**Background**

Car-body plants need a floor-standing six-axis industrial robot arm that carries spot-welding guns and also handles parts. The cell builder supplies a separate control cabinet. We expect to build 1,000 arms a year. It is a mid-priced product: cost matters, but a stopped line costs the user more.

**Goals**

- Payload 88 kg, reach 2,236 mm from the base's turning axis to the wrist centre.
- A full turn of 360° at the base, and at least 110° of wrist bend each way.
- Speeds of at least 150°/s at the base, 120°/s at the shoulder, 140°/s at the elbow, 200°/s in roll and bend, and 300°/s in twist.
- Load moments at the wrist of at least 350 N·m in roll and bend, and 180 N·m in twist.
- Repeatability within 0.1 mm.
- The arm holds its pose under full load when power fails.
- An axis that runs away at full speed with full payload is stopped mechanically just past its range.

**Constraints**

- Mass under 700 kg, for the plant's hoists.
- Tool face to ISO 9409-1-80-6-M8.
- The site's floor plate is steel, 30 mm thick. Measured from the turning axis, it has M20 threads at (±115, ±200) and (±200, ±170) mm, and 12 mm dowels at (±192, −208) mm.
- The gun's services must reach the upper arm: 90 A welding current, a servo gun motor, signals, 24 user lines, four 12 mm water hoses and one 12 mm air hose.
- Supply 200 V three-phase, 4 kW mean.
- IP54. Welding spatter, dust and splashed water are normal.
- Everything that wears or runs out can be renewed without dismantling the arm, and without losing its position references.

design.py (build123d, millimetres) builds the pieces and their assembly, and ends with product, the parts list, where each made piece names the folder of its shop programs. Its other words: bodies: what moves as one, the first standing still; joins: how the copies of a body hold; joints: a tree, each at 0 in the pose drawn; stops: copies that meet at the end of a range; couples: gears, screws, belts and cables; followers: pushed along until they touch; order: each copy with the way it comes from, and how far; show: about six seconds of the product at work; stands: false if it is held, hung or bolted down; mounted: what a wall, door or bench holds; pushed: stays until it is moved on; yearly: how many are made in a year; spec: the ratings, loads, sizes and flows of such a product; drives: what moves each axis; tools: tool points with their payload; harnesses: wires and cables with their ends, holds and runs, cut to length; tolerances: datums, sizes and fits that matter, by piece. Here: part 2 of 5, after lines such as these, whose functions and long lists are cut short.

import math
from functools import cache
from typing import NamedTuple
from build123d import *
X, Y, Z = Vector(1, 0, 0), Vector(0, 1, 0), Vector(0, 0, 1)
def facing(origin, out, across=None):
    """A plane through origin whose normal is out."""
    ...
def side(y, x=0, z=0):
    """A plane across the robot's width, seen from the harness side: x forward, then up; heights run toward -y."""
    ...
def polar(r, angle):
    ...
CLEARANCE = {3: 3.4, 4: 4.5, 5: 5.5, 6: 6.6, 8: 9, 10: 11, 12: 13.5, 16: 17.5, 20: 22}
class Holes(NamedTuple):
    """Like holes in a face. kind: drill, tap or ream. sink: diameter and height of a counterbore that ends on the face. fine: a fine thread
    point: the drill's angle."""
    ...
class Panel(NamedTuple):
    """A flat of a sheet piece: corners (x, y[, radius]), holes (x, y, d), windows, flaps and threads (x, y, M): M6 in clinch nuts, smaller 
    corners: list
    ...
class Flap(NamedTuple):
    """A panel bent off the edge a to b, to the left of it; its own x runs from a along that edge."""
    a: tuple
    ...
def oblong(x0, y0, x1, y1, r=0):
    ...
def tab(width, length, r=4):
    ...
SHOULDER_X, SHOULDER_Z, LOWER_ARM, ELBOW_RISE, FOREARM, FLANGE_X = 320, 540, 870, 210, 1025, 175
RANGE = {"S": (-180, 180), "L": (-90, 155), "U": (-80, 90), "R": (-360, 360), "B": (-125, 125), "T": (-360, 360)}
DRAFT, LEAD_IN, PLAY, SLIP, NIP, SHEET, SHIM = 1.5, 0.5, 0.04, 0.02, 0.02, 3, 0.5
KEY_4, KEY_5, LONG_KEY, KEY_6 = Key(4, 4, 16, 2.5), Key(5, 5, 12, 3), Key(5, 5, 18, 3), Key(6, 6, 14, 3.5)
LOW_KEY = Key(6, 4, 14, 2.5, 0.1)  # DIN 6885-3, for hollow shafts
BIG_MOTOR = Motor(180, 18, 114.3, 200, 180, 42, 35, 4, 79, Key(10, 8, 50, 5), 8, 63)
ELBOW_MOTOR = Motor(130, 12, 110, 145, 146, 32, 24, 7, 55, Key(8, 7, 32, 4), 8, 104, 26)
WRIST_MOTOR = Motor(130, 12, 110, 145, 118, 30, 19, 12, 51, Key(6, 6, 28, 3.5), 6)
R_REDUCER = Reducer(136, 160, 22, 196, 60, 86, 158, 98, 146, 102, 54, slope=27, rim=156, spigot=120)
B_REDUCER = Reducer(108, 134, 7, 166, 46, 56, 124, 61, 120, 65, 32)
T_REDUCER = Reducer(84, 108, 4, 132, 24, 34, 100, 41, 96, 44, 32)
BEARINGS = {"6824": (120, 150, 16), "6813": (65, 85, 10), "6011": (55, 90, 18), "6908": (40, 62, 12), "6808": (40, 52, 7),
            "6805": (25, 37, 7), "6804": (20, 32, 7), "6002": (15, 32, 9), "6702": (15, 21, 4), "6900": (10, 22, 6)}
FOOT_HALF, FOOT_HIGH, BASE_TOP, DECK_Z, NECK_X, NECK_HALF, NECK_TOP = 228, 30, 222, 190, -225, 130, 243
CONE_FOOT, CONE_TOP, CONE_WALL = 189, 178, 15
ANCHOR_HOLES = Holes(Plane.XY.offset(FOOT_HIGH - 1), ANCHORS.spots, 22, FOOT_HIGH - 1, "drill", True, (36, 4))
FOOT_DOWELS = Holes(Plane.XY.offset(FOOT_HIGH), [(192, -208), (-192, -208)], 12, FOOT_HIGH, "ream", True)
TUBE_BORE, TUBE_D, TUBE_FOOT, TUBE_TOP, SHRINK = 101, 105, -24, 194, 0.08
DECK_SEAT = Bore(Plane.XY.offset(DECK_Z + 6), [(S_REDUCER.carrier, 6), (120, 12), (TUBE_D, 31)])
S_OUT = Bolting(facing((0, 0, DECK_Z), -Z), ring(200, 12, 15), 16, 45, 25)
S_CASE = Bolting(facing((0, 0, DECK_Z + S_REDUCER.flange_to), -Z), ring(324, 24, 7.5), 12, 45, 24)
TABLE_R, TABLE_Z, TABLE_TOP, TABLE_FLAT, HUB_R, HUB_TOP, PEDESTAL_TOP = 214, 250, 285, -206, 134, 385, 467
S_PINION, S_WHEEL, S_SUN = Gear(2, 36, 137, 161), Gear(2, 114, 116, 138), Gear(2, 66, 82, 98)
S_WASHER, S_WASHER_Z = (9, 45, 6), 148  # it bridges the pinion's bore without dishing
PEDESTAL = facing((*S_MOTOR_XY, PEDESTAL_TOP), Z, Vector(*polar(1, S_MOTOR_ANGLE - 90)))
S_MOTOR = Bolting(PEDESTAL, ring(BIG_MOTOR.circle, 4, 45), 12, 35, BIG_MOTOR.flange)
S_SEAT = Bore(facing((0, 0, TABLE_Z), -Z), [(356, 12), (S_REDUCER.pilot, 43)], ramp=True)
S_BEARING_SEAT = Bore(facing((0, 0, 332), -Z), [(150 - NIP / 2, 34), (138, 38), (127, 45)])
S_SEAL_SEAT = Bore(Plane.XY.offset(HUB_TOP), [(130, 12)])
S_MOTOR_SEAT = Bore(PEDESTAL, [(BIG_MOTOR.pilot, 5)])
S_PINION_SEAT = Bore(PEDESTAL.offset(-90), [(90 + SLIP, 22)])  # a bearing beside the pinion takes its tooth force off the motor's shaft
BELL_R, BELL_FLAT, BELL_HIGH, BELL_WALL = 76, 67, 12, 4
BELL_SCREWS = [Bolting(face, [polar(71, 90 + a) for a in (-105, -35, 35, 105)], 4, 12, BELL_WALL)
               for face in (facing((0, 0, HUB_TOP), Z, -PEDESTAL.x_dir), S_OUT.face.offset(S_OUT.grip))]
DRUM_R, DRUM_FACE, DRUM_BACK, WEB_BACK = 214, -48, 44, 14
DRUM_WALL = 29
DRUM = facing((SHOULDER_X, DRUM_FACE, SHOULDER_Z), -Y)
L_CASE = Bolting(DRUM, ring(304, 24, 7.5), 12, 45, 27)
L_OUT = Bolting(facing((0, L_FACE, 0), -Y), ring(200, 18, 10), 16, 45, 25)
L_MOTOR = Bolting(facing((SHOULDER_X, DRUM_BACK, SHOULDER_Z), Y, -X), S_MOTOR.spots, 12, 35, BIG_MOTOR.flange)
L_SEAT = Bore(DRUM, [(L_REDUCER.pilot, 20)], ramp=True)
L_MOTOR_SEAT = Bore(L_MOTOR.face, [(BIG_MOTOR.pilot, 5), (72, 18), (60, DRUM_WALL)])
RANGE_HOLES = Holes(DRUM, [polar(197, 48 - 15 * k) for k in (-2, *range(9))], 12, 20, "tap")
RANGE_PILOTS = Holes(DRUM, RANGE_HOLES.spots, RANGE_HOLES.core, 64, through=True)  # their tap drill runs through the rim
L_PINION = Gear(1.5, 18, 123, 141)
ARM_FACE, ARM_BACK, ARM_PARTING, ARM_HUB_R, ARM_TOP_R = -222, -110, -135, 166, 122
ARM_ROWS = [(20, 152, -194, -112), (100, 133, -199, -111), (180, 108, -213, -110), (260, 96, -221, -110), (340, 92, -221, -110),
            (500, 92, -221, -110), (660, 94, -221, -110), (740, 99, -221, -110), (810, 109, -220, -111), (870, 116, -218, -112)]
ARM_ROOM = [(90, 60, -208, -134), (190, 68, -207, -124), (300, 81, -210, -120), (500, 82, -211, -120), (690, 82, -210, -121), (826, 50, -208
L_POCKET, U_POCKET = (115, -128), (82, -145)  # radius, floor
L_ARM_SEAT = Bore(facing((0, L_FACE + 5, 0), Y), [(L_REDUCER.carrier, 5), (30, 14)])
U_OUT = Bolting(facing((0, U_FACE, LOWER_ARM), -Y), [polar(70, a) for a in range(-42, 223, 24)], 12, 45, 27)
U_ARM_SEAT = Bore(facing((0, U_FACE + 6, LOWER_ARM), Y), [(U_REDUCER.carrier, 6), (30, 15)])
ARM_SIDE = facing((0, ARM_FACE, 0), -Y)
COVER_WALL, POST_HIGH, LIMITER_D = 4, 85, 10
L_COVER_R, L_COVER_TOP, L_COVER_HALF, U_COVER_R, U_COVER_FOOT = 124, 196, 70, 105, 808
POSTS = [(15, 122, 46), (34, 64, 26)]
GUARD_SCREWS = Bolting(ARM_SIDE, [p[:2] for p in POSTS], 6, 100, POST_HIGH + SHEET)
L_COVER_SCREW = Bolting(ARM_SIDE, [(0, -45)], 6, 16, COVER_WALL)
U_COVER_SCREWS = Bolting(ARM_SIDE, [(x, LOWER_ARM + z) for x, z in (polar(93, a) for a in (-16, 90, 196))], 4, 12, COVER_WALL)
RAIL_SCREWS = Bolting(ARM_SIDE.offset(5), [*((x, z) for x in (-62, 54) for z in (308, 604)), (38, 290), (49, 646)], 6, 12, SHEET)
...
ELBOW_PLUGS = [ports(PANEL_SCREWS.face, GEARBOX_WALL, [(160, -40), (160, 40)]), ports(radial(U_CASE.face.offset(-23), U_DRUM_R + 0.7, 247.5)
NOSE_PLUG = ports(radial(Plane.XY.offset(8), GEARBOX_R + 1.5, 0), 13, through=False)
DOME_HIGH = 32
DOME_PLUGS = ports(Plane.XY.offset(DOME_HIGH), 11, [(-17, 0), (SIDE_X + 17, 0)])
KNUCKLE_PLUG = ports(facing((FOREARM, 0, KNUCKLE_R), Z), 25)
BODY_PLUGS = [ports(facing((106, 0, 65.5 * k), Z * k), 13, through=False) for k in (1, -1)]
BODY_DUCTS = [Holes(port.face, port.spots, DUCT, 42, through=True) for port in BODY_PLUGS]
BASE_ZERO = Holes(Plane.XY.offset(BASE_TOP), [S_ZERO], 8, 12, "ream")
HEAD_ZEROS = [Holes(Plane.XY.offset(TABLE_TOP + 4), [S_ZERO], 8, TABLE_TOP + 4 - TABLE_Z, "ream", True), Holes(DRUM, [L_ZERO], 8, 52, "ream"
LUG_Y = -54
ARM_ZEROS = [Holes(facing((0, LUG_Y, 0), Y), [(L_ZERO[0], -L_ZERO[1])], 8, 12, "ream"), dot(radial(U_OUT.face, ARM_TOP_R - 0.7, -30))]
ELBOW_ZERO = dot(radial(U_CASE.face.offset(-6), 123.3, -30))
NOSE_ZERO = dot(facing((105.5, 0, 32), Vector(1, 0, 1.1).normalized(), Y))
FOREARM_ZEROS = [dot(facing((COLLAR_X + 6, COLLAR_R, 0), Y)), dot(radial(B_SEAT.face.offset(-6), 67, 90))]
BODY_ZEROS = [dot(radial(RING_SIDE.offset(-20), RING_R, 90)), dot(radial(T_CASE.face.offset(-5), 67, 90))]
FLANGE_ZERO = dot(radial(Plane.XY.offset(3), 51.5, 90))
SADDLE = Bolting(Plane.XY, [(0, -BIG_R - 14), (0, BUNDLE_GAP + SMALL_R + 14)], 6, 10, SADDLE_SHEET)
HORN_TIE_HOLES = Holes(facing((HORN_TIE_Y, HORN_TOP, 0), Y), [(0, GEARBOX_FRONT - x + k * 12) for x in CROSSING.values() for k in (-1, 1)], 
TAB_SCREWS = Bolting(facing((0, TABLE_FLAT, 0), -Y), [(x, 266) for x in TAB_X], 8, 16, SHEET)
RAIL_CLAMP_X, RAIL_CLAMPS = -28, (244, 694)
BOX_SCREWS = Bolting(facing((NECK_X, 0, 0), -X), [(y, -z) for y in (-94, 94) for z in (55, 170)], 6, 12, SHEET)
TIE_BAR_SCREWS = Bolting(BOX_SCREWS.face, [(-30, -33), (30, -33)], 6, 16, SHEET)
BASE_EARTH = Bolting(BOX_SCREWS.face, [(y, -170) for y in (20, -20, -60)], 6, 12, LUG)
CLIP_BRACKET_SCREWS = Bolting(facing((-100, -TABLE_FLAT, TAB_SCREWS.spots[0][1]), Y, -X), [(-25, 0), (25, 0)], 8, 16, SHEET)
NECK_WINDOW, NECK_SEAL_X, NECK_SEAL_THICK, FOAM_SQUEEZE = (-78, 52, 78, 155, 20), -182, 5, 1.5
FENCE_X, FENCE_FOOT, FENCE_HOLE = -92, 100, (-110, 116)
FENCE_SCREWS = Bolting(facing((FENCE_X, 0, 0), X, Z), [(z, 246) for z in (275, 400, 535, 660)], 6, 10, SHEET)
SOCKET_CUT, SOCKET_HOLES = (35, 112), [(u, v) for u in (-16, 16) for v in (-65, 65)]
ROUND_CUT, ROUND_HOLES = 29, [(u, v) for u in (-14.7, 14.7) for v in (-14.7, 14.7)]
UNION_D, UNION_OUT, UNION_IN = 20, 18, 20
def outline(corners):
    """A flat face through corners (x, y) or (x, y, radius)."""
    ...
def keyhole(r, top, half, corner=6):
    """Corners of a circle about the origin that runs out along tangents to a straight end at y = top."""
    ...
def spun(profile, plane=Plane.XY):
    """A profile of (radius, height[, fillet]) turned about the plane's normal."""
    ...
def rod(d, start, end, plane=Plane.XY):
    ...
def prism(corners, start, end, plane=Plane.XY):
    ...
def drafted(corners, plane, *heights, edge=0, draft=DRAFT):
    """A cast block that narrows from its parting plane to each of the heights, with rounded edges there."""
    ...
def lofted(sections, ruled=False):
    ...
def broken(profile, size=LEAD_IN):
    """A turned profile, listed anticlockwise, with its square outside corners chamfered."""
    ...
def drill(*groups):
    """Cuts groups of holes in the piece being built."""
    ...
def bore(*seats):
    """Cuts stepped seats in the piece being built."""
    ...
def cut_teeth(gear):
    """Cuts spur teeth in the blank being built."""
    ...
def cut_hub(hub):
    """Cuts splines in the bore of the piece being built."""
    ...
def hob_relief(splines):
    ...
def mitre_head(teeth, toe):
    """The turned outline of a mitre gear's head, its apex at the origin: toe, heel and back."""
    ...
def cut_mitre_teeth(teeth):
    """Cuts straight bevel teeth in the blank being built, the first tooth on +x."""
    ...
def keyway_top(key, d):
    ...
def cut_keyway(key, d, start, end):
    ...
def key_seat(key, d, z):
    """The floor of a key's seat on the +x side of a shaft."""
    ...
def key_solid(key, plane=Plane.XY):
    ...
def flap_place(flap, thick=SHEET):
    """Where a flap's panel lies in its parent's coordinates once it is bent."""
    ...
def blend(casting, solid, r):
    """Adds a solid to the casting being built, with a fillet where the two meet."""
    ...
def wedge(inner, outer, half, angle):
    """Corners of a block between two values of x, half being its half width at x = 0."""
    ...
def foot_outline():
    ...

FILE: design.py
@cache
def base_skin():
    with BuildPart() as skin:
        add(drafted(foot_outline(), Plane.XY, FOOT_HIGH, edge=5))
        add(spun([(0, 10), (CONE_FOOT + 5, 10), (CONE_FOOT + 4, FOOT_HIGH - 3), (CONE_FOOT - 2, FOOT_HIGH + 6, 12), (CONE_TOP + 3, 192, 6),
                  (CONE_TOP, 196, 6), (CONE_TOP - 1, BASE_TOP, 4), (0, BASE_TOP)]))
        rib = lofted([(Plane.XY.offset(z), oblong(160, -half, out, half, 7)) for z, half, out in ((20, 17, 216), (182, 13, 203), (189, 9, 192))], True)
        add([Rot(0, 0, 45 + 90 * k) * rib for k in range(4)])
        add(lofted([(Plane.XY.offset(z), [(NECK_X, -half, 4), (front, -half, 8), (front, half, 8), (NECK_X, half, 4)]) for z, half, front in
                    ((0, NECK_HALF + 6, -105), (BASE_TOP, NECK_HALF + 1, -110))], True))
        add(lofted([(Plane.XY.offset(z), oblong(NECK_X, -half, front, half, 4)) for z, half, front in
                    ((BASE_TOP, NECK_HALF + 1, -215.5), (NECK_TOP, NECK_HALF, -216.5))], True))
    return skin.part


def base_room():
    """The hollow under the deck, the well above it and the cable window"""
    inner, under = CONE_FOOT - CONE_WALL - 2, DECK_Z - S_OUT.grip
    return [spun([(0, -10), (inner, -10), (inner - 7, under + 5, 14), (128, under + 5), (122, under), (0, under)]),
            spun([(0, DECK_Z + 6), (149, DECK_Z + 6, 3), (151, BASE_TOP + 10), (0, BASE_TOP + 10)]),
            prism(oblong(*NECK_WINDOW), NECK_X - 10, -120, Plane.YZ)]


def make_base():
    with BuildPart() as base:
        add(base_skin())
        add(base_room(), mode=Mode.SUBTRACT)
        bore(DECK_SEAT)
        with BuildSketch(DOG_SLOT):
            RectangleRounded(SLOT_WIDE, 2 * SLOT_HALF, SLOT_CORNER)
        extrude(amount=-SLOT_DEEP, mode=Mode.SUBTRACT)
        drill(BASE_ZERO, BELL_SCREWS[1].tapped(), ANCHOR_HOLES, FOOT_DOWELS, S_OUT.clear(), BOX_SCREWS.tapped(), TIE_BAR_SCREWS.tapped(), BASE_EARTH.tapped(),
              BAR_HOLE, BAR_SCREW_HOLE, *BASE_WAY)
    return base.part


def drum_outline():
    """The shoulder drum and its web, which sweeps into it from the turntable; a land stands proud of the rim at the top."""
    rim = lambda a, b: (DRUM_R / math.cos(math.radians(b - a) / 2), (a + b) / 2, DRUM_R)
    corners = [rim(-69, 43), (DRUM_R / math.cos(math.radians(15)), 58, 60), (223, 80, 6), (DRUM_R + 0.5, 83, 4), rim(86, 176)]
    return [(100, 262, 8), (220, 251, 12), (264, 290, 90), *((SHOULDER_X + x, SHOULDER_Z + z, r) for far, angle, r in corners for x, z in [polar(far, angle)]), (96, 405, 20)]


def abutment(stop):
    """A ramp that rises out of the drum's face to the back of a buffer of L."""
    (long, wide, _, r, y), away = L_PAD, math.copysign(1, stop.edge)
    top = wide / 2 - y
    slope = facing(stop.ray.from_local_coords((stop.edge + away * 24, r, top)), (stop.ray.x_dir * away * 0.9 + stop.ray.z_dir).normalized(), stop.ray.y_dir)
    with BuildPart() as ramp:
        add(drafted(oblong(stop.edge, r - long / 2 - 3, stop.edge + away * 98, r + long / 2 + 3), stop.ray, top))
        split(bisect_by=slope, keep=Keep.BOTTOM)
        fillet(ramp.edges().filter_by(Axis(slope.origin, slope.x_dir)).sort_by_distance(slope.origin)[0], 40)
        fillet(ramp.edges().filter_by_position(Axis.Y, -top - 1, -1), 3)
    return ramp.part


@cache
def head_skin():
    axis, ramps = side(0, SHOULDER_X, SHOULDER_Z), [abutment(stop) for stop in L_STOPS]
    with BuildPart() as skin:
        add(spun([(0, TABLE_Z), (TABLE_R, TABLE_Z), (TABLE_R, TABLE_TOP, 6), (184, TABLE_TOP + 2, 8), (176, 302, 8),
                  (HUB_R, 305, 8), (HUB_R, HUB_TOP - 8, 16), (80, HUB_TOP - 4), (76, HUB_TOP), (0, HUB_TOP)]))
        add(drafted(oblong(-166, TABLE_Z + 1, -20, TABLE_TOP + 2, 5), side(0), -TABLE_FLAT, TABLE_FLAT, draft=1))
        add(prism(oblong(-200, -260, 200, TABLE_FLAT), 240, 300), mode=Mode.SUBTRACT)
        # pedestal of motor S
        add(prism(oblong(-82, -82, 82, 82, 34), TABLE_Z + 8 - PEDESTAL_TOP, -20, PEDESTAL))
        add(lofted([(PEDESTAL.offset(z), oblong(-half, -half, half, half, r)) for z, half, r in ((-44, 80, 34), (-32, 91, 22), (0, 91, 22))], True))
        add(spun([(0, -5), (16, -5), (14, 0, 1), (0, 0)], HEAD_PLUGS[0].face))
        # shoulder drum on its web and ribs
        add(drafted(drum_outline(), side(0), -DRUM_FACE, edge=3))
        add(spun([(0, -DRUM_BACK), (146, -DRUM_BACK, 14), (160, -4, 14), (DRUM_R - 6, -2), (DRUM_R - 2, 0), (0, 0)], axis))
        add(drafted([(102, 264), (204, 256, 20), (246, 284, 60), (420, 356, 20), (320, 560, 20), (116, 560, 10), (98, 390, 20)], side(0), -WEB_BACK, edge=7))
        add(lofted([(side(0), [(186, 262, 5), (208, 262, 5), (372, 420, 5), (340, 432, 5)]), (side(DRUM_BACK - 2), [(190, 264, 4), (207, 264, 4), (367, 419, 4), (341, 429, 4)])], True))
        add(lofted([(side(0), oblong(150, 280, 180, 520, 6)), (side(50), oblong(151, 280, 179, 500, 6)), (side(112), oblong(153, 280, 177, 300, 6))], True))
        # stop lug of S, and the abutments of L
        add(prism(wedge(*S_LUG[:2], S_LUG[2] - BAR_X * math.tan(math.radians(S_OVERRUN)), -S_OVERRUN), BASE_TOP + 3, TABLE_Z + 1))
        add(ramps)
    return skin.part


def head_room():
    """The gear room over reducer S with the pinion's well, and the room of reducer L"""
    gears = spun([(0, TABLE_Z - 10), (175, TABLE_Z - 10), (175, TABLE_Z + 9), (142, TABLE_Z + 9), (142, 290), (122, 290), (122, 334, 4), (90, 334),
                  (87, 332), (72, 332), (72, 363), (60, 363), (60, HUB_TOP + 10), (0, HUB_TOP + 10)])
    wells = [prism(oblong(-68, -64, 68, 68, 24), low, high, PEDESTAL) for low, high in ((302 - PEDESTAL_TOP, -112), (-90, -34))]
    floor = DRUM_FACE - DRUM_BACK + DRUM_WALL
    return [gears.fuse(*wells, rod(96, -40, 10, PEDESTAL), rod(84, -120, -80, PEDESTAL)), spun([(0, floor), (137, floor, 3), (137.5, 10), (0, 10)], DRUM)]


def make_head():
    with BuildPart() as head:
        add(head_skin())
        add(head_room(), mode=Mode.SUBTRACT)
        bore(S_SEAT, S_BEARING_SEAT, S_SEAL_SEAT, S_MOTOR_SEAT, L_SEAT, L_MOTOR_SEAT)
        add([rod(d, -deep, 0, S_PINION_SEAT.face) for d, deep in S_PINION_SEAT.steps], mode=Mode.SUBTRACT)
        drill(S_CASE.tapped(), S_MOTOR.tapped(), L_CASE.tapped(), L_MOTOR.tapped(), RANGE_HOLES._replace(through=True), RANGE_PILOTS, TAB_SCREWS.tapped(), CLIP_BRACKET_SCREWS.tapped(),
              *HEAD_PLUGS, *HEAD_ZEROS, BELL_SCREWS[0].tapped(), *(stop.screws.tapped() for stop in L_STOPS))
    return head.part


def arm_section(z, half, outer, inner, r=22):
    """A rounded box that leans in from the parting."""
    lean = lambda y: half - abs(y - ARM_PARTING) * math.tan(math.radians(2))
    corners = [(lean(outer), outer, r), (half, ARM_PARTING), (lean(inner), inner, r - 4)]
    return Plane.XY.offset(z), [*corners, *((-c[0], *c[1:]) for c in corners[::-1])]


def shoulder_cover_outline(grow=0):
    return keyhole(L_COVER_R + grow, L_COVER_TOP + grow, L_COVER_HALF + grow, 6 + grow)


def elbow_cover_outline(grow=0):
    return [(-x, LOWER_ARM - y, r) for x, y, r in keyhole(U_COVER_R + grow, LOWER_ARM - U_COVER_FOOT + grow, 92 + grow, 6 + grow)]


@cache
def lower_arm_skin():
    face, back = ARM_PARTING - ARM_FACE, ARM_PARTING - L_ARM_SEAT.face.origin.Y
    top_back = ARM_PARTING - U_ARM_SEAT.face.origin.Y
    with BuildPart() as skin:
        add(lofted([arm_section(*row) for row in ARM_ROWS]))
        add(spun([(0, back), (ARM_HUB_R - 1.5, back, 3), (ARM_HUB_R, 0), (ARM_HUB_R - 2, 30, 40), (134, face - 4, 14), (0, face - 4)], side(ARM_PARTING)))
        add(spun([(0, top_back), (ARM_TOP_R - 1, top_back, 3), (ARM_TOP_R, 0), (ARM_TOP_R - 2, 40, 40), (112, face - 3, 8), (0, face - 3)], side(ARM_PARTING, 0, LOWER_ARM)))
        # lands for the covers and the rail
        add(drafted(shoulder_cover_outline(3), ARM_SIDE.offset(-30), 30))
        add(drafted(elbow_cover_outline(2), ARM_SIDE.offset(-30), 30))
        add([drafted(oblong(*land, 8), RAIL_SCREWS.face.offset(-12), 12) for land in RAIL_LANDS])
        # the stop lug of L, the abutment of U, and a pad on the front edge
        (back, front), lug = L_STRIKE, [(*polar(L_LUG_FOOT, a), 4) for a in L_STRIKE]
        lug += [(L_LUG_FRONT, L_LUG_FRONT * math.tan(math.radians(front)), 6), (L_LUG_FRONT, L_LUG_TOP, 6), (L_LUG_TOP / math.tan(math.radians(back)), L_LUG_TOP, 6)]
        add(drafted(lug, side(ARM_PARTING), ARM_PARTING - LUG_Y, edge=1.5).split(facing((L_LUG_FRONT, ARM_BACK + 4, 0), Vector(-1, 0.9).normalized(), Z)))
        first, second = ([(p.X, p.Z, 5) for p in (stop.ray.from_local_coords((stop.edge, r)) for r in (125, 160))] for stop in U_STOPS)
        add(drafted([*first, (-64, 690, 10), (-90, 690, 10), *second[::-1]], side(ARM_PARTING), ARM_PARTING - U_ABUTMENT_Y, edge=2))
        add(drafted(oblong(*ARM_PAD, 6), side(ARM_PARTING), 22, ARM_PARTING - ARM_BACK + 2, edge=4))
        # bosses on the rims of both hubs
        add([drafted(oblong(r - 20, -14, r + 3, 14, 6), Plane(side(ARM_PARTING, 0, z).location * Rot(0, 0, angle)), 26, -18, edge=5) for z, r, angle in HUB_BOSSES])
    return skin.part


def lower_arm_room():
    """The hollow beam and the screw pockets at its ends"""
    pockets = [spun([(0, ARM_FACE - floor), (r - 1, ARM_FACE - floor, 3), (r + 1, 10), (0, 10)], side(ARM_FACE, 0, z)) for (r, floor), z in ((L_POCKET, 0), (U_POCKET, LOWER_ARM))]
    low, high = (ARM_SIDE.from_local_coords(p) for p in (L_COVER_SCREW.spots[0], GUARD_SCREWS.spots[1]))
    rib = drafted(oblong(-12, -12, (high - low).length + 12, 12, 11), Plane(low, high - low, -Y).offset(-100), 100)
    beam = lofted([(Plane.XY.offset(z), oblong(-half, outer, half, inner, 14)) for z, half, outer, inner in ARM_ROOM])
    sill = prism(oblong(-90, U_COVER_FOOT - 40, 90, U_COVER_FOOT + 3), -100, 20, ARM_SIDE)
    return [beam.fuse(pockets[0] - rib, pockets[1] - sill)]


def make_lower_arm():
    with BuildPart() as arm:
        add(lower_arm_skin())
        add(lower_arm_room(), mode=Mode.SUBTRACT)
        bore(L_ARM_SEAT, U_ARM_SEAT)
        drill(L_OUT.clear(12), U_OUT.clear(12), GUARD_SCREWS.tapped(), L_COVER_SCREW.tapped(), U_COVER_SCREWS.tapped(), RAIL_SCREWS.tapped(), ARM_EARTH.tapped(),
              *ARM_ZEROS, *ARM_WAYS[0], *ARM_WAYS[1], *(stop.screws.tapped() for stop in U_STOPS))
    return arm.part


@cache
def elbow_web():
    """The raked post between drum and gearbox; its toe strikes the front buffer of U."""
    lean, toe = math.tan(math.radians(DRAFT + 0.5)), ray(side(0, 0, -ELBOW_RISE), U_STRIKE[0])
    near, far = ([(abs(y) * lean, -y, r), (WEB_DEEP - abs(y) * lean, -y, 18)] for y, r in ((WEB_NEAR, 28), (WEB_FAR, 18)))
    with BuildPart() as web:
        add(prism([(0, 0, 150), *near, (WEB_DEEP, 0, 150), *far[::-1]], -50, 185, Plane(WEB_FRONT.origin, WEB_FRONT.y_dir, WEB_FRONT.x_dir)))
        split(bisect_by=facing(toe.origin, toe.x_dir, Y), keep=Keep.BOTTOM)
        fillet(web.faces().sort_by(Axis(toe.origin, toe.x_dir))[-1].edges(), 9)
    return web.part


@cache
def elbow_drum():
    """The flange of reducer U and the skirt round its motor, with the web and the ear that strikes the rear buffer."""
    axis, seat, web = side(0, 0, -ELBOW_RISE), -U_CASE.face.origin.Y, elbow_web()
    with BuildPart() as drum:
        add(spun([(0, -SKIRT_END), (SKIRT_R, -SKIRT_END, 7), (SKIRT_R + 2, 14, 30), (U_DRUM_R + 1, 40, 14), (U_DRUM_R - 0.5, seat + 20), (0, seat + 20)], axis))
        blend(drum, web, 6)
        blend(drum, drafted([(0, 90, 7), (0, 154, 7), (30, 138, 16), (62, 70, 7)], ray(axis, U_STRIKE[1]), seat + 8, -12, edge=5), 4)
        split(bisect_by=U_CASE.face, keep=Keep.BOTTOM)
        # the skirt is open underneath, so that it drains
        gap = ray(axis, SKIRT_GAP)
        add(prism([(0, 130), (0, 72, 12), (SKIRT_END - 8, 68, 20), (SKIRT_END + 6, 40), (SKIRT_END + 6, 130)], -120, 120, Plane(gap.origin, Y, gap.x_dir)), mode=Mode.SUBTRACT)
    return drum.part


@cache
def gearbox_skin():
    """Gearbox and nose as one form, so that their blends run on across the joint."""
    lip, tip, web = R_REDUCER.flange / 2 + 3, GEARBOX_FRONT + NOSE_LONG, elbow_web()
    with BuildPart() as skin:
        add(spun([(0, -20), (96, -20), (GEARBOX_R + 2.3, 125, 80), (GEARBOX_R - 0.5, 228, 16), (lip, tip), (0, tip)], Plane.YZ))
        blend(skin, drafted([(60, -82, 14), (178, -90, 44), (208, -46, 30), (208, GEARBOX_TOP, 24), (60, GEARBOX_TOP, 14)], side(0), GEARBOX_HALF, -GEARBOX_HALF, edge=10), 14)
        blend(skin, web, 12)
        # the flange of motor R, and the dome over its pinion
        blend(skin, drafted(oblong(60, 60, 114, 189, 12), side(0), 66, -66, edge=9), 10)
        blend(skin, spun([(0, 100), (37, 100), (37, 171, 14), (18, 171, 5), (14, 179, 5), (0, 179)], facing((0, *MOTOR_SPOTS["R"]), X)), 5)
    return skin.part


@cache
def elbow_casing_skin():
    gearbox, drum = gearbox_skin(), elbow_drum()
    with BuildPart() as skin:
        add(gearbox)
        split(bisect_by=WRIST_MOTORS.face, keep=Keep.BOTTOM)
        add(drum)
        split(bisect_by=NOSE_FACE, keep=Keep.BOTTOM)
        add(prism(oblong(-150, -82, 150, 200), 20, GEARBOX_BACK, Plane.YZ), mode=Mode.SUBTRACT)
        blend(skin, drafted(oblong(-20, -12, 20, 12, 7), WEB_BOSS.offset(-9), 14, edge=2.5, draft=10), 3)
    return skin.part

def elbow_casing_room():
    """The gearbox, the recess in the web, the room of reducer U and the well of its motor"""
    wall, floor = GEARBOX_BACK + 10, U_CASE.face.origin.Y - U_MOTOR.face.origin.Y + U_WALL
    gearbox = spun([(0, wall), (50, wall), (50, wall + 16), (103, wall + 18, 8), (103, 176), (99, 180), (99, GEARBOX_FRONT + 10), (0, GEARBOX_FRONT + 10)], Plane.YZ)
    wells = [spun([(0, wall), (r, wall), (r, 165, 3), (12, 165), (10, 173, 2), (0, 173)], facing((0, *spot), X)) for axis, spot in MOTOR_SPOTS.items() for r in [PINIONS[axis].tip + 3.5]]
    recess = drafted([(119, -222, 7), (143, -226, 7), (193, -124, 7), (68, -124, 7), (108, -166, 60)], side(WEB_FAR + 8), 108, edge=4, draft=1)
    corners = prism(oblong(GEARBOX_WALL - GEARBOX_HALF, -62, GEARBOX_HALF - GEARBOX_WALL, 74, 14), wall + 16, 172, Plane.YZ)
    return [gearbox.fuse(*wells, corners), recess, spun([(0, floor), (95, floor, 2), (95, 10), (0, 10)], U_CASE.face),
            spun([(0, 0), (U_WELL_R, 0), (U_WELL_R, 7), (U_WELL_R + 2, 76), (0, 76)], U_MOTOR.face)]


def make_elbow_casing():
    with BuildPart() as casing:
        add(elbow_casing_skin())
        add(elbow_casing_room(), mode=Mode.SUBTRACT)
        bore(U_SEAT, U_MOTOR_SEAT, NOSE_SEAT, *WRIST_MOTOR_SEATS)
        drill(U_CASE.tapped(), U_MOTOR.tapped(U_WALL), WRIST_MOTORS.tapped(), NOSE.tapped(), BRACKET_SCREWS.tapped(), PANEL_SCREWS.tapped(), *ELBOW_PLUGS,
              SUPPORT_SCREWS.tapped(), ELBOW_EARTH.tapped(), ELBOW_ZERO)
    return casing.part


@cache
def nose_skin():
    gearbox = NOSE_FACE.location.inverse() * gearbox_skin()
    half = [(HORN_OUT, 40, 8), (HORN_OUT, HORN_TOP, 8), (HORN_IN, HORN_TOP, 8), (HORN_IN, 80, 8)]
    with BuildPart() as skin:
        add(gearbox)
        for k in (-1, 1):
            blend(skin, drafted([(k * u, v, r) for u, v, r in half], Plane.XY, HORN_THICK, -10, edge=4), 6)
        split(bisect_by=Plane.XY)
        for k, reach in zip((-1, 1), HORN_REACH):
            add(drafted(oblong(k * (HORN_IN + 2), HORN_TOP - HORN_LIP, k * (HORN_OUT - 2), HORN_TOP, 4), Plane.XY, -reach, edge=1.5, draft=1.1))
    return skin.part


NOSE_HOLES = [R_CASE.seen_from(NOSE_FACE.location).clear(NOSE_THICK + NOSE_SPIGOT - R_CASE.grip), NOSE.seen_from(NOSE_FACE.location).clear(NOSE_LONG - NOSE.grip),
              BEARING_PLATE.seen_from(NOSE_FACE.location).tapped(), NOSE_PLUG, duct(NOSE_PLUG, 47), NOSE_ZERO, HORN_TIE_HOLES]


def make_nose():
    r = slip(NOSE_SEAT.steps[0][0])
    with BuildPart() as nose:
        add(nose_skin())
        add(spun([(0, -NOSE_SPIGOT), (r - LEAD_IN, -NOSE_SPIGOT), (r, LEAD_IN - NOSE_SPIGOT), (r, 0), (0, 0)]))
        bore(R_SEAT, PLATE_SEAT)
        drill(*NOSE_HOLES)
    return nose.part


def collar_lands(stock=0):
    """The seats of the forearm's screws."""
    arc = Edge.make_three_point_arc(*(polar(LAND_R, 45 + 1.5 * k * LAND_STEP) for k in (-1, 0, 1)))
    land = Solid.extrude(Plane.YZ.offset(COLLAR_END + stock) * Face(arc.offset_2d(LAND_WIDE / 2)), -X * (LAND_HIGH + stock))
    return [Rot(90 * k, 0, 0) * land for k in range(4)]


@cache
def forearm_skin():
    with BuildPart() as skin:
        add(spun([(0, COLLAR_X), (COLLAR_R, COLLAR_X), (COLLAR_R, COLLAR_END - LAND_HIGH), (56, COLLAR_END - LAND_HIGH), (TUBE_R, 545, 300), (TUBE_R, 900, 60), (NECK_R, 935, 60),
                  (NECK_R, FOREARM - 10), (0, FOREARM - 10)], Plane.YZ))
        add(spun([(0, -KNUCKLE_FAR), (KNUCKLE_R, -KNUCKLE_FAR, 8), (KNUCKLE_R, 35), (67, 36), (67, -KNUCKLE_NEAR), (0, -KNUCKLE_NEAR)], side(0, FOREARM)))
        rib = lofted([(Plane.YZ.offset(x), [(-half - 3, 35), (half + 3, 35), (half, top, 5), (-half, top, 5)]) for x, half, top in ((COLLAR_END - 4, 11, 76), (552, 8, 46))], True)
        add([Rot(90 * k, 0, 0) * rib for k in range(4)])
        add(collar_lands())
        # equipment pads
        for x in PAD_X:
            add(lofted([(Plane.XY.offset(z), oblong(x - long, -wide, x + long, wide, 7)) for z, long, wide in ((25, 34, 37), (48, 21, 36), (56, 13, 35), (PAD_TOP, 11, 34))], True))
        add(drafted(oblong(372, -19, 408, 19, 6), Plane.XY.offset(68), 17, edge=2, draft=5))
        # steps before and behind that pad, a pad under the collar, and a strip along each of its sides
        for angle, back, front, half, top in ((0, 352, 384, 15, 82), (0, 400, 426, 10, 81), (180, 346, 391, 15, 84), (90, 357, 411, 10, 80), (270, 357, 411, 10, 80)):
            add(Rot(angle, 0, 0) * drafted(oblong(back, -half, front, half, 5), Plane.XY.offset(68), top - 68, edge=1.5, draft=5))
    return skin.part


def forearm_room():
    """The cored bore"""
    return [spun([(0, COLLAR_X - 10), (57.5, COLLAR_X - 10), (57.5, 372), (47, 416), (TUBE_R - 8, 545), (TUBE_R - 8, 895), (30, 935), (25, FOREARM - 59), (21, FOREARM - 59),
                  (21, FOREARM - 32), (29, FOREARM - 32), (29, FOREARM + 80), (0, FOREARM + 80)], Plane.YZ)]


def make_forearm():
    with BuildPart() as forearm:
        add(forearm_skin())
        add(forearm_room(), mode=Mode.SUBTRACT)
        bore(COLLAR_SEAT, DRIVE_SEAT, B_SEAT, TRUNNION_SEAT)
        add(rod(SNAP_RING[1], -SNAP_GROOVE[1], -SNAP_GROOVE[0], DRIVE_SEAT.face), mode=Mode.SUBTRACT)
        drill(R_OUT.clear(), R_DOWEL, PAD_HOLES, COLLAR_HOLE, B_OUT.tapped(), B_DOWEL, TRUNNION.tapped(), KNUCKLE_PLUG, *FOREARM_ZEROS)
    return forearm.part


def cheek_outline(grow=0):
    return [(y, -x, r) for x, y, r in keyhole(CHEEK_R + grow, BODY_FRONT - 1 + grow, 50 + grow, 20)]


@cache
def wrist_body_skin():
    """The wrist body before its fork is opened."""
    with BuildPart() as skin:
        add(lofted([(Plane.YZ.offset(x), [(near, -a, r), (far, -b, r), (far, b, r), (near, a, r)]) for x, near, a, far, b, r in BODY_ROWS]))
        add(spun([(0, -RING_BACK), (RING_R, -RING_BACK, 4), (RING_R, -RING_FACE), (0, -RING_FACE)], side(0)))
        add(spun([(0, 104), (60, 104), (67, 113, 4), (67, BODY_FRONT), (0, BODY_FRONT)], Plane.YZ))
        add(prism(cheek_outline(), CHEEK_BACK - CHEEK_FACE, 0, CHEEK))
        add(drafted(oblong(86, -14, 110, 14, 5), side(-60), 24, edge=3, draft=4))
    return skin.part


def wrist_body_room():
    """The fork in which the forearm swings, and the room of the last bevel pair."""
    swing = 180 - RANGE["B"][1]
    apex = (NECK_R + 4) / math.sin(math.radians(swing))
    x, z = polar(200, swing)
    fan = prism([(apex, 0), (apex + x, z), (-120, z), (-120, -z), (apex + x, -z)], -CHEEK_BACK, 44, side(0))
    knuckle = prism([(-120, -59), (59, -59, 59), (59, 59, 59), (-120, 59)], -CHEEK_BACK, 40, side(0))
    reducer = prism([(-120, -130), (20, -130), (48, -71, 30), (72, -30, 70), (72, 30, 70), (48, 71, 30), (20, 130), (-120, 130)], 32, -RING_BACK, side(0))
    bevels = spun([(0, -CHEEK_FACE - 10), (20, -CHEEK_FACE - 10), (20, -42), (24, -38), (24, 25, 4), (0, 25)], side(0, SIDE_X))
    front = spun([(0, SIDE_X + 4), (25, SIDE_X + 4), (25, 104), (36, 112), (36, 120), (47, 120), (47, BODY_FRONT + 10), (0, BODY_FRONT + 10)], Plane.YZ)
    return [fan.fuse(knuckle, reducer, rod(B_REDUCER.front - 6, 60, 10 - RING_FACE, side(0))), bevels.fuse(front, rod(26, 0, 54, side(0, SIDE_X + 6)))]


def make_wrist_body():
    with BuildPart() as body:
        add(wrist_body_skin())
        add(wrist_body_room(), mode=Mode.SUBTRACT)
        bore(RING_SEAT, CHEEK_SEAT, SIDE_SEAT, T_SEAT)
        drill(B_COVER.tapped(), SIDE.tapped(), *CHEEK_STUD, GEAR_COVER.tapped(), T_CASE.tapped(), *BODY_PLUGS, *BODY_DUCTS, *BODY_ZEROS)
    return body.part


def gear_cover_dome(wall=0):
    (x, v), r = WRIST_IDLER, IDLER.tip + 7 - wall
    end, low = CROSS_GEAR.tip + 7 - wall, -CROSS_GEAR.tip - 7 + wall
    corners = [(-end, low, end - 1), (SIDE_X + end, low, end - 1), (SIDE_X + end, 0.62 * end, end - 1), (x, v + 1.1 * r, r - 1), (-end, 0.62 * end, end - 1)]
    return drafted(corners, Plane.XY, DOME_HIGH - wall, edge=7 - wall, draft=2)


def gear_cover_room():
    """Under the dome, round the bosses of its plugs."""
    low = DOME_HIGH - DOME_PLUGS.depth
    return gear_cover_dome(4).cut(*(spun([(0, low), (8.5, low, 1), (9, DOME_HIGH), (0, DOME_HIGH)], Plane((x, y, 0))) for x, y in DOME_PLUGS.spots))


@cache
def gear_cover_skin():
    with BuildPart() as skin:
        add(drafted(cheek_outline(), Plane.XY, GEAR_COVER.grip + 1, edge=1.5))
        add(gear_cover_dome())
    return skin.part


def make_gear_cover():
    """Shuts the spur gears on the far cheek"""
    with BuildPart() as cover:
        add(gear_cover_skin())
        add(gear_cover_room(), mode=Mode.SUBTRACT)
        bore(TRUNNION_RELIEF)
        drill(GEAR_COVER.seen_from(CHEEK.location).clear(3), DOME_PLUGS)
    return cover.part


# ---------------------------------------------------------------- turned housings, covers and flange

def slip(d):
    """The radius of a spigot or journal that is pushed by hand into a bore of diameter d."""
    return (d - SLIP) / 2


def ease(d):
    """The radius of a seat into which a bearing of diameter d is pushed by hand."""
    return (d + SLIP) / 2


def opposite(holes, place):
    """The holes that face these across their joint, in the piece that lies at place."""
    return holes._replace(face=Plane(place.inverse() * holes.face.location * Rot(180, 0, 0)), spots=[(u, -v) for u, v in holes.spots])


def nip(d):
    """The radius of a seat that grips a bearing of diameter d; small bearings have less play to give."""
    return (d - (NIP if d > 35 else NIP / 2)) / 2


BEARING_PLATE_PROFILE = broken([(ease(62), 0), (98, 0), (98, 16), (slip(NOSE_BORE), 16), (slip(NOSE_BORE), 24), (27.5, 24), (27.5, ROLL_BEARING_Z + 12), (ease(62), ROLL_BEARING_Z + 12)])
PLATE_GROOVE = (ROLL_SNAP_RING[1], *ROLL_SNAP_GROOVE)
# The tube's foot is pressed into the deck as far as its flange, on which reducer S squeezes an O-ring by a fifth
CABLE_TUBE_PROFILE = broken([(TUBE_BORE / 2, TUBE_FOOT), ((TUBE_D + SHRINK) / 2, TUBE_FOOT), ((TUBE_D + SHRINK) / 2, -6), (59.5, -6), (59.5, -2), (55, -2), (55, -0.4),
                             (TUBE_D / 2, -0.4), (TUBE_D / 2, TUBE_TOP), (TUBE_BORE / 2, TUBE_TOP)], 1)
TWO_SEATS = [(ease(32), HOUSING_LONG), (ease(32), HOUSING_LONG - 9), (13, HOUSING_LONG - 9), (13, 9), (ease(32), 9)]
TRUNNION_D, CENTRE_JOURNAL, MITRE_JOURNAL = 65 - SLIP, 120 + NIP, ROD_D + NIP / 4
TRUNNION_PROFILE = broken([(ease(32), 0), (TRUNNION_D / 2, 0), (TRUNNION_D / 2, HOUSING_LONG), *TWO_SEATS])
SIDE_HOUSING_PROFILE = broken([(ease(32), 0), (slip(46), 0), (slip(46), 21), (33, 21), (33, 25), (22, 25), (22, HOUSING_LONG), *TWO_SEATS])
# The bend cover lies on the reducer's flange; its skirt stands 0.3 off the wrist body, on sealant.
B_FLANGE_TOP = B_CASE.grip - RING_SEAT.steps[0][1]
BEND_COVER_PROFILE = broken([(CAP_BORE / 2, 14), (B_REDUCER.pilot / 2, 14), (B_REDUCER.pilot / 2, B_FLANGE_TOP), (83.5, B_FLANGE_TOP), (83.5, 0.3), (RING_R, 0.3), (RING_R, 9), (RING_R - 3, 13),
                             (63, 31), (CAP_R + 0.3, 31), (CAP_R + 0.3, 24), (CAP_BORE / 2, 24)])
BEND_CAP_PROFILE = broken([(0, -3), (CAP_BORE / 2 - 0.1, -3), (CAP_BORE / 2 - 0.1, 0), (CAP_R, 0), (CAP_R, CAP_HIGH - 2), (CAP_R - 2, CAP_HIGH), (0, CAP_HIGH)])
BEND_CAP_PLUG = ports(Plane.XY.offset(CAP_HIGH), CAP_HIGH + 3)
TOOL_FLANGE_PROFILE = broken([(0, -3), (slip(T_REDUCER.bore), -3), (slip(T_REDUCER.bore), 0), (51.5, 0), (51.5, 6), (50, 6), (50, 13), (25, 13), (25, 7), (0, 7)])
# The stud stands on a wide flange, with a pilot in a reamed hole; its screw clamps it through the bearings' inner rings
IDLER_STUD_PROFILE = [(r or CLEARANCE[6] / 2, z) for r, z in broken([(0, -3.5), (slip(STUD_PILOT), -3.5), (slip(STUD_PILOT), 0), (STUD_FLANGE / 2, 0), (STUD_FLANGE / 2, 3), (6.5, 3), (6.5, 4),
                                                                     (slip(10), 4), (slip(10), STUD_HIGH - 0.3), (0, STUD_HIGH - 0.3)], 0.3)]
TURNED_HOLES = {
    "bearing_plate": [BEARING_PLATE.seen_from(BEARING_PLATE_AT).clear(), *PLATE_STUD],
    "trunnion": [TRUNNION.seen_from(TRUNNION.face.location).clear(8)],
    "side_housing": [SIDE.seen_from(SIDE_AT).clear()],
    "bend_cover": [B_COVER.seen_from(RING_SIDE.location).clear(21)._replace(depth=B_COVER.grip - B_CASE.grip), B_CAP.seen_from(RING_SIDE.location).tapped(10)],
    "bend_cap": [B_CAP.seen_from(B_CAP.face.location).clear(CAP_HIGH - B_CAP.grip), BEND_CAP_PLUG],
    "tool_flange": [T_OUT.seen_from(T_OUT.face.location).clear(7), TOOL_HOLES, TOOL_PIN, FLANGE_ZERO]}


def turned(profile, holes=(), gears=(), mitre=None, keyway=None, seats=(), groove=None, hub=None, necks=()):
    """A piece of revolution with its holes, teeth, keyway (key, bore, from, to), key seats (key, shaft, height), the splines of its hub,
    and a groove in its bore or necks round it (diameter, from, to)."""
    with BuildPart() as piece:
        revolve(Plane.XZ * outline(profile), Axis.Z)
        drill(*holes)
        for gear in gears:
            cut_teeth(gear)
        if mitre:
            cut_mitre_teeth(mitre[0])
        if groove:
            add(rod(*groove), mode=Mode.SUBTRACT)
        if keyway:
            cut_keyway(*keyway)
        if hub:
            cut_hub(hub)
        for d, *span in necks:
            add(rod(d + 6, *span) - rod(d, *span), mode=Mode.SUBTRACT)
        for key, d, z in seats:
            add(key_solid(key, key_seat(key, d, z)), mode=Mode.SUBTRACT)
    return piece.part


def make_bearing_plate():
    return turned(BEARING_PLATE_PROFILE, TURNED_HOLES["bearing_plate"], groove=PLATE_GROOVE)


def make_cable_tube():
    return turned(CABLE_TUBE_PROFILE)


def make_trunnion():
    return turned(TRUNNION_PROFILE, TURNED_HOLES["trunnion"])


def make_idler_stud():
    return turned(IDLER_STUD_PROFILE)


def make_stop_dog():
    with BuildPart() as dog:
        Box(DOG_WIDE, DOG_LONG, DOG_HIGH, align=(Align.CENTER, Align.CENTER, Align.MIN))
        drill(DOG_BORE)
    return dog.part


def make_stop_bar():
    with BuildPart() as bar:
        add(rod(BAR_D, -NECK_HALF, NECK_HALF, side(0)))
        drill(BAR_SCREW.seen_from(BAR_AT).tapped())
    return bar.part


def make_s_crush_tube():
    d, wall, long = S_TUBE
    return make_ring(d - 2 * wall, d, long)


def crush_box(long, wide, wall, high):
    with BuildPart() as box:
        with BuildSketch():
            RectangleRounded(long, wide, 2 * wall)
            RectangleRounded(long - 2 * wall, wide - 2 * wall, wall, mode=Mode.SUBTRACT)
        extrude(amount=high)
    return box.part


def make_l_crush_tube():
    return crush_box(*L_BOX)


def make_u_crush_tube():
    return crush_box(*U_BOX)


def make_side_housing():
    return turned(SIDE_HOUSING_PROFILE, TURNED_HOLES["side_housing"])


def make_bend_cover():
    return turned(BEND_COVER_PROFILE, TURNED_HOLES["bend_cover"])


def make_bend_cap():
    return turned(BEND_CAP_PROFILE, TURNED_HOLES["bend_cap"])


def make_tool_flange():
    return turned(TOOL_FLANGE_PROFILE, TURNED_HOLES["tool_flange"])


# ---------------------------------------------------------------- gears and shafts

def rim(gear):
    return [(gear.tip, gear.start), (gear.tip, gear.end)]


def end_hole(z, way, m=6):
    return Holes(facing((0, 0, z), Z * way), [(0, 0)], m, 16, "tap")


def input_gear(motor, hub, stem, gear):
    """A hub for the motor's shaft, a stem through the reducer and the pinion that drives its cranks. The blind keyway runs out into a groove."""
    floor = motor.reach + 3
    groove = (math.ceil(2 * keyway_top(motor.key, motor.shaft)) + 2, floor - 8, floor)
    solid = broken([(0, floor), (motor.shaft / 2, floor), (motor.shaft / 2, motor.shoulder), (hub / 2, motor.shoulder), (hub / 2, floor + 6), (gear.tip + 1, floor + 14),
                    (stem / 2, floor + 14), (stem / 2, gear.start), *rim(gear), (0, gear.end)])
    return dict(profile=[(r or CLEARANCE[motor.tap] / 2, z) for r, z in solid], gears=[gear], keyway=(motor.key, motor.shaft, motor.shoulder, groove[1]), groove=groove)


# The wheel is a ring of its own, keyed and shrunk on, so that the hob has room to run out of the sun
WHEEL_SEAT, WHEEL_KEY, S_JOURNAL = 125, (S_WHEEL.start + S_WHEEL.end) / 2, 55 + NIP / 2
CENTRE_GEAR = dict(profile=broken([(54, S_SUN.start), *rim(S_SUN), (63.4, S_SUN.end), (63.4, S_WHEEL.start), ((WHEEL_SEAT + SHRINK) / 2, S_WHEEL.start), ((WHEEL_SEAT + SHRINK) / 2, 144),
                                   (CENTRE_JOURNAL / 2, 144), (CENTRE_JOURNAL / 2, 176), (54, 176)]), gears=[S_SUN], seats=[(KEY_6, WHEEL_SEAT, WHEEL_KEY)])
CENTRE_WHEEL = dict(profile=broken([(WHEEL_SEAT / 2, S_WHEEL.start), *rim(S_WHEEL), (WHEEL_SEAT / 2, S_WHEEL.end)], 0.3), gears=[S_WHEEL], keyway=(KEY_6, WHEEL_SEAT, S_WHEEL.start, S_WHEEL.end))
S_INPUT = dict(profile=broken([(17.5, BIG_MOTOR.shoulder), (26, BIG_MOTOR.shoulder), (26, 90), (S_JOURNAL / 2, 90), (S_JOURNAL / 2, 110), (31, 110), (31, S_PINION.start), *rim(S_PINION),
                               (23.5, S_PINION.end), (23.5, S_WASHER_Z), (17.5, S_WASHER_Z)]),
               gears=[S_PINION], keyway=(BIG_MOTOR.key, BIG_MOTOR.shaft, BIG_MOTOR.shoulder, S_WASHER_Z))
L_INPUT, U_INPUT = input_gear(BIG_MOTOR, 55, 23, L_PINION), input_gear(ELBOW_MOTOR, 42, 15, U_PINION)
B_PINION, T_PINION = (dict(profile=broken([(9.5, 0), *rim(gear), (17, gear.end), (17, 40), (9.5, 40)]), gears=[gear], keyway=(WRIST_MOTOR.key, 19, 0, 40)) for gear in (WRIST_PINION, TWIST_PINION))
ROLL_PINION = dict(profile=broken([(9.5, 0), (17, 0), (17, LONG_PINION.start), *rim(LONG_PINION), (13, LONG_PINION.end), (13, ROLL_WASHER_Z), (9.5, ROLL_WASHER_Z)]),
                   gears=[LONG_PINION], keyway=(WRIST_MOTOR.key, 19, 0, ROLL_WASHER_Z))
# The shaft steps down from the bearing's journal to the seal's track, and over a cone to its keyed end.
ROLL_JOURNAL, ROLL_TRACK, ROLL_END, ROLL_SEAT, ROLL_LONG = 40 + NIP / 2, 40 - PLAY, 38, 52 - NIP, 134
ROLL_WHEEL = dict(profile=broken([(ROLL_SEAT / 2, 0), *rim(R_WHEEL), (23, 16), (23, 24), (ROLL_JOURNAL / 2, 24), (ROLL_JOURNAL / 2, 36), (ROLL_TRACK / 2, 38), (ROLL_TRACK / 2, 46),
                                  (slip(ROLL_END), 49), (slip(ROLL_END), ROLL_LONG), (15, ROLL_LONG), (15, 9), (24, 9), (24, 7), (ROLL_SEAT / 2, 7)]),
                  gears=[R_WHEEL], seats=[(LOW_KEY, ROLL_END, R_KEY)])
BEND_HUB, TWIST_HUB = (splines._replace(start=at + groove[2], end=at + splines.end + HOB_ROOM) for splines, groove, at in
                       ((TUBE_SPLINES, TUBE_GROOVE, DRIVE_TUBE_X - B_WHEEL_X), (ROD_SPLINES, ROD_GROOVE, ROD_SEAT)))
BEND_BORE, TWIST_BORE = ([(hub.tip - 1.8 * hub.module, z) for z in (hub.end, hub.start)] for hub in (BEND_HUB, TWIST_HUB))
HUB_JOURNAL = 25 + NIP / 2
BEND_WHEEL = dict(profile=broken([(ease(37), 0), *rim(B_WHEEL), (25, B_WHEEL.end), (25, 18.5), (21.5, 18.5), (21.5, 20 - FLOAT), (slip(40), 20 - FLOAT), (slip(40), BEND_HUB.end),
                                  *BEND_BORE, (17.5, BEND_HUB.start), (17.5, 7 + FLOAT), (ease(37), 7 + FLOAT)]), gears=[B_WHEEL], hub=BEND_HUB)
TWIST_WHEEL = dict(profile=broken([(12, 0), *rim(T_WHEEL), (18, T_WHEEL.end), (18, 22), (14, 22), (14, 24), (HUB_JOURNAL / 2, 24), (HUB_JOURNAL / 2, TWIST_HUB.end),
                                   *TWIST_BORE, (12, TWIST_HUB.start)]), gears=[T_WHEEL], hub=TWIST_HUB)
IDLER_SEAT = 22 - 0.75 * NIP
IDLER_GEAR = dict(profile=broken([(IDLER_SEAT / 2, 0), *rim(IDLER), (IDLER_SEAT / 2, IDLER.end), (IDLER_SEAT / 2, IDLER_RIB[1]), (9.5, IDLER_RIB[1]), (9.5, IDLER_RIB[0]),
                                  (IDLER_SEAT / 2, IDLER_RIB[0])]), gears=[IDLER])
CROSS_BORE, TWIST_JOURNAL, TUBE_JOURNAL, TUBE_TRACK = ROD_D - NIP / 2, 20 + NIP / 2, 40 - SLIP, 38
CROSS_SPUR = dict(profile=broken([(CROSS_BORE / 2, 1), (13, 1), (13, CROSS_GEAR.start), *rim(CROSS_GEAR), (CROSS_BORE / 2, CROSS_GEAR.end)]),
                  gears=[CROSS_GEAR], keyway=(KEY_5, ROD_D, 1, CROSS_GEAR.end))

# A shim behind each mitre gear sets its distance from the apex
TWIST_BEVEL = dict(profile=broken([(ROD_TIP / 2, T_MITRE[1]), *mitre_head(*T_MITRE), (11.5, 23), (11.5, MITRE_BEARING_Z), (TWIST_JOURNAL / 2, MITRE_BEARING_Z),
                                   (TWIST_JOURNAL / 2, T_MITRE_BACK), (ROD_TIP / 2, T_MITRE_BACK)]), mitre=T_MITRE, keyway=(KEY_4, ROD_TIP, T_MITRE[1], T_MITRE_BACK))
TUBE_END = FOREARM - DRIVE_TUBE_X - DRIVE_TUBE_LONG
MITRE_FLOOR = MITRE_BEARING_Z + BEARINGS["6804"][2] + SHIM
TUBE_BEVEL = dict(profile=broken([(ease(32), B_MITRE[1]), *mitre_head(*B_MITRE), (21.5, 33), (21.5, TUBE_BEARING_Z - SHIM), (TUBE_JOURNAL / 2, TUBE_BEARING_Z - SHIM), (TUBE_JOURNAL / 2, 54),
                                  (TUBE_TRACK / 2, 55.5), (TUBE_TRACK / 2, 73), (TUBE_TRACK / 2 - 1, 76), (14, 76), (14, TUBE_END), (11, TUBE_END), (11, 36), (14.5, 36), (14.5, MITRE_FLOOR),
                                  (ease(32), MITRE_FLOOR)]), mitre=B_MITRE, keyway=(LOW_KEY, DRIVE_TUBE_D, MITRE_FLOOR, 76))
BEND_BEVEL = dict(profile=broken([(7.5, B_MITRE[1]), *mitre_head(*B_MITRE), (15, 33), (15, B_MITRE_BACK), (7.5, B_MITRE_BACK)]), mitre=B_MITRE, keyway=(LONG_KEY, ROD_D, B_MITRE[1], B_MITRE_BACK))
BEVEL_SHAFT = dict(profile=broken([(0, T_MITRE[1]), *mitre_head(*T_MITRE), (10, 23), (10, HOUSING_Y - SHIM), (MITRE_JOURNAL / 2, HOUSING_Y - SHIM), (MITRE_JOURNAL / 2, MITRE_SHAFT_END), (0, MITRE_SHAFT_END)]),
                   mitre=T_MITRE, holes=[end_hole(MITRE_SHAFT_END, 1)], seats=[(KEY_5, ROD_D, MITRE_KEY)])
PRESS, ROD_SHOULDER, TUBE_SEAT = 0.03, FOREARM - T_MITRE_BACK - ROD_X, DRIVE_TUBE_LONG - 40
STEADY_JOURNAL = ROD_D + NIP / 2
STEADY_SEAT = [(slip(ROD_D), STEADY_Z), (STEADY_JOURNAL / 2, STEADY_Z), (STEADY_JOURNAL / 2, STEADY_Z + 4), (ROD_BAR / 2, STEADY_Z + 4), (ROD_BAR / 2, STEADY_Z + 10), (slip(ROD_D), STEADY_Z + 10)]
DRIVE_ROD = dict(profile=broken([(0, 0), (slip(ROD_D), 0), *STEADY_SEAT, (slip(ROD_D), ROD_SHOULDER), ((ROD_TIP + NIP / 2) / 2, ROD_SHOULDER), ((ROD_TIP + NIP / 2) / 2, ROD_LONG), (0, ROD_LONG)]),
                 holes=[end_hole(ROD_LONG, 1, 5)._replace(depth=12)], seats=[(KEY_4, ROD_TIP, ROD_KEY)], gears=[ROD_SPLINES], necks=[ROD_GROOVE, hob_relief(ROD_SPLINES)])
TUBE_MOUTH = [(DRIVE_TUBE_BORE / 2, 2 * LEAD_IN), (DRIVE_TUBE_BORE / 2 + 2 * LEAD_IN, 0)]
DRIVE_TUBE = dict(profile=broken([TUBE_MOUTH[1], (slip(DRIVE_TUBE_D), 0), (slip(DRIVE_TUBE_D), TUBE_SEAT), ((DRIVE_TUBE_D + PRESS) / 2, TUBE_SEAT),
                                  ((DRIVE_TUBE_D + PRESS) / 2, DRIVE_TUBE_LONG), *((r, DRIVE_TUBE_LONG - z) for r, z in TUBE_MOUTH[::-1]), TUBE_MOUTH[0]]),
                  holes=[STEADY_BORE], seats=[(LOW_KEY, DRIVE_TUBE_D, TUBE_KEY)], gears=[TUBE_SPLINES], necks=[TUBE_GROOVE, hob_relief(TUBE_SPLINES)])


def make_centre_gear():
    return turned(**CENTRE_GEAR)


def make_centre_wheel():
    return turned(**CENTRE_WHEEL)


def make_s_input_gear():
    return turned(**S_INPUT)


def make_l_input_gear():
    return turned(**L_INPUT)


def make_u_input_gear():
    return turned(**U_INPUT)


def make_wrist_pinion():
    return turned(**B_PINION)


def make_twist_pinion():
    return turned(**T_PINION)


def make_roll_pinion():
    return turned(**ROLL_PINION)


def make_roll_gear():
    return turned(**ROLL_WHEEL)


def make_bend_gear():
    return turned(**BEND_WHEEL)


def make_twist_gear():
    return turned(**TWIST_WHEEL)


def make_idler_gear():
    return turned(**IDLER_GEAR)


def make_cross_gear():
    return turned(**CROSS_SPUR)


def make_twist_bevel_gear():
    return turned(**TWIST_BEVEL)


def make_tube_bevel_gear():
    return turned(**TUBE_BEVEL)


def make_bend_bevel_gear():
    return turned(**BEND_BEVEL)


def make_bevel_gear_shaft():
    return turned(**BEVEL_SHAFT)


def make_drive_rod():
    return turned(**DRIVE_ROD)


def make_drive_tube():
    return turned(**DRIVE_TUBE)


# ---------------------------------------------------------------- moulded covers

def shoulder_cover_skin():
    with BuildPart() as skin:
        add(drafted(shoulder_cover_outline(), Plane.XY, COVER_WALL, edge=1))
        for x, y, d in POSTS:
            add(spun([(0, 1), (d / 2 + 6, 1), (d / 2 + 6, COVER_WALL - 0.5), (d / 2 + 1.5, COVER_WALL + 1, 3), (d / 2, POST_HIGH, 2), (0, POST_HIGH)], Plane((x, y, 0))))
        rib = Plane((*POSTS[1][:2], 0), Vector(*polar(1, 20)), Z)
        add(lofted([(rib.offset(2), oblong(0, -2.2, 42, 2.2)), (rib.offset(POST_HIGH - 12), oblong(0, -1.2, 14, 1.2))], True))
    return skin.part


def make_shoulder_cover():
    with BuildPart() as cover:
        add(shoulder_cover_skin())
        top = POST_HIGH - COVER_WALL
        add([spun([(0, 0), (d / 2 + 1.5 - COVER_WALL, 0), (d / 2 - COVER_WALL, top, 1), (0, top)], Plane((x, y, 0))) for x, y, d in POSTS], mode=Mode.SUBTRACT)
        drill(Holes(Plane.XY.offset(POST_HIGH), GUARD_SCREWS.spots, LIMITER_D + 0.3, COVER_WALL, through=True),
              L_COVER_SCREW.seen_from(ARM_SIDE.location).clear()._replace(d=LIMITER_D))
    return cover.part


ELBOW_COVER_AT = ARM_SIDE.location * Pos(0, LOWER_ARM)


def elbow_cover_skin():
    return drafted([(x, y - LOWER_ARM, r) for x, y, r in elbow_cover_outline()], Plane.XY, COVER_WALL, edge=1.5)


def make_elbow_cover():
    with BuildPart() as cover:
        add(elbow_cover_skin())
        drill(U_COVER_SCREWS.seen_from(ELBOW_COVER_AT).clear()._replace(d=5))
    return cover.part


def bell_mouth_skin():
    throat = TUBE_BORE / 2 - 0.5
    with BuildPart() as skin:
        add(spun([(throat, 0), (BELL_R, 0), (BELL_R - 0.2, BELL_WALL, 1), (65.5, BELL_WALL, 1), (65, BELL_HIGH, 5), (throat + 0.5, BELL_HIGH, 9)]))
        add(prism([(-BELL_FLAT, 0), (0.1 - BELL_FLAT, BELL_WALL + 1), (-BELL_R - 1, BELL_WALL + 1), (-BELL_R - 1, 0)], -BELL_R, BELL_R, Plane.YZ), mode=Mode.SUBTRACT)
    return skin.part


def make_bell_mouth():
    with BuildPart() as bell:
        add(bell_mouth_skin())
        add(spun([(54, 0), (61.5, 0), (61, BELL_HIGH - BELL_WALL, 1.5), (54.5, BELL_HIGH - BELL_WALL, 5)]), mode=Mode.SUBTRACT)
        drill(BELL_SCREWS[0]._replace(face=Plane.XY).clear())
    return bell.part


# ---------------------------------------------------------------- sheet pieces

def holes_for(bolting):
    return [(u, v, CLEARANCE[bolting.m]) for u, v in bolting.spots]


def taps_for(bolting, place=None, frame=Location()):
    """The tapped holes of a bolting on the panel that lies at place (the bolting's own face if left out)."""
    spots = [tuple((place.inverse() * p).position)[:2] for p in bolting.places(frame)] if place else bolting.spots
    return [(round(u, 3), round(v, 3), bolting.m) for u, v in spots]


def bent(a, b, angle):
    """Where the panel of a flap on this edge lies."""
    return flap_place(Flap(a, b, angle, None))


def strip(width, first, *legs):
    """A strip folded leg after leg: first is (length, holes), each further leg (angle, radius, length, holes)."""
    length, holes = first
    flaps = [Flap((0, length), (width, length), legs[0][0], strip(width, legs[0][2:], *legs[1:]), legs[0][1])] if legs else []
    return Panel(tab(width, length, 0 if legs else 3), holes, flaps=flaps)


def socket_cuts(square, round_, unions, cut=SOCKET_CUT, holes=SOCKET_HOLES):
    """Windows, holes and tapped holes of a socket panel."""
    w, h = cut
    return dict(windows=[oblong(u - w / 2, v - h / 2, u + w / 2, v + h / 2, 2) for u, v in square], holes=[(*round_, ROUND_CUT), *((u, v, UNION_D + 0.5) for u, v in unions)],
                taps=[*((u + a, v + b, 4) for u, v in square for a, b in holes), *((round_[0] + a, round_[1] + b, 3) for a, b in ROUND_HOLES)])


RAIL_AT = RAIL_SCREWS.face.location
RAIL_CLAMP_AT = [RAIL_AT * Pos(RAIL_CLAMP_X, z, SHEET) * Rot(0, 0, -90) for z in RAIL_CLAMPS]
RAIL_EDGE = (FENCE_X + SHEET, 222), (FENCE_X + SHEET, 716)
RAIL = Panel([RAIL_EDGE[0], (68, 222, 4), (68, 716, 4), RAIL_EDGE[1]], holes_for(RAIL_SCREWS) + holes_for(ARM_EARTH),
             flaps=[Flap(*RAIL_EDGE, 90, Panel(tab(494, 24), taps=taps_for(FENCE_SCREWS, RAIL_AT * bent(*RAIL_EDGE, 90))))],
             taps=[t for at in RAIL_CLAMP_AT for t in taps_for(SADDLE, RAIL_AT, at)])

FENCE_AT = FENCE_SCREWS.face.location
FENCE_EDGE = (FENCE_FOOT, POST_HIGH - ARM_FACE - 2 * SHEET), (FENCE_FOOT + 32, POST_HIGH - ARM_FACE - 2 * SHEET)
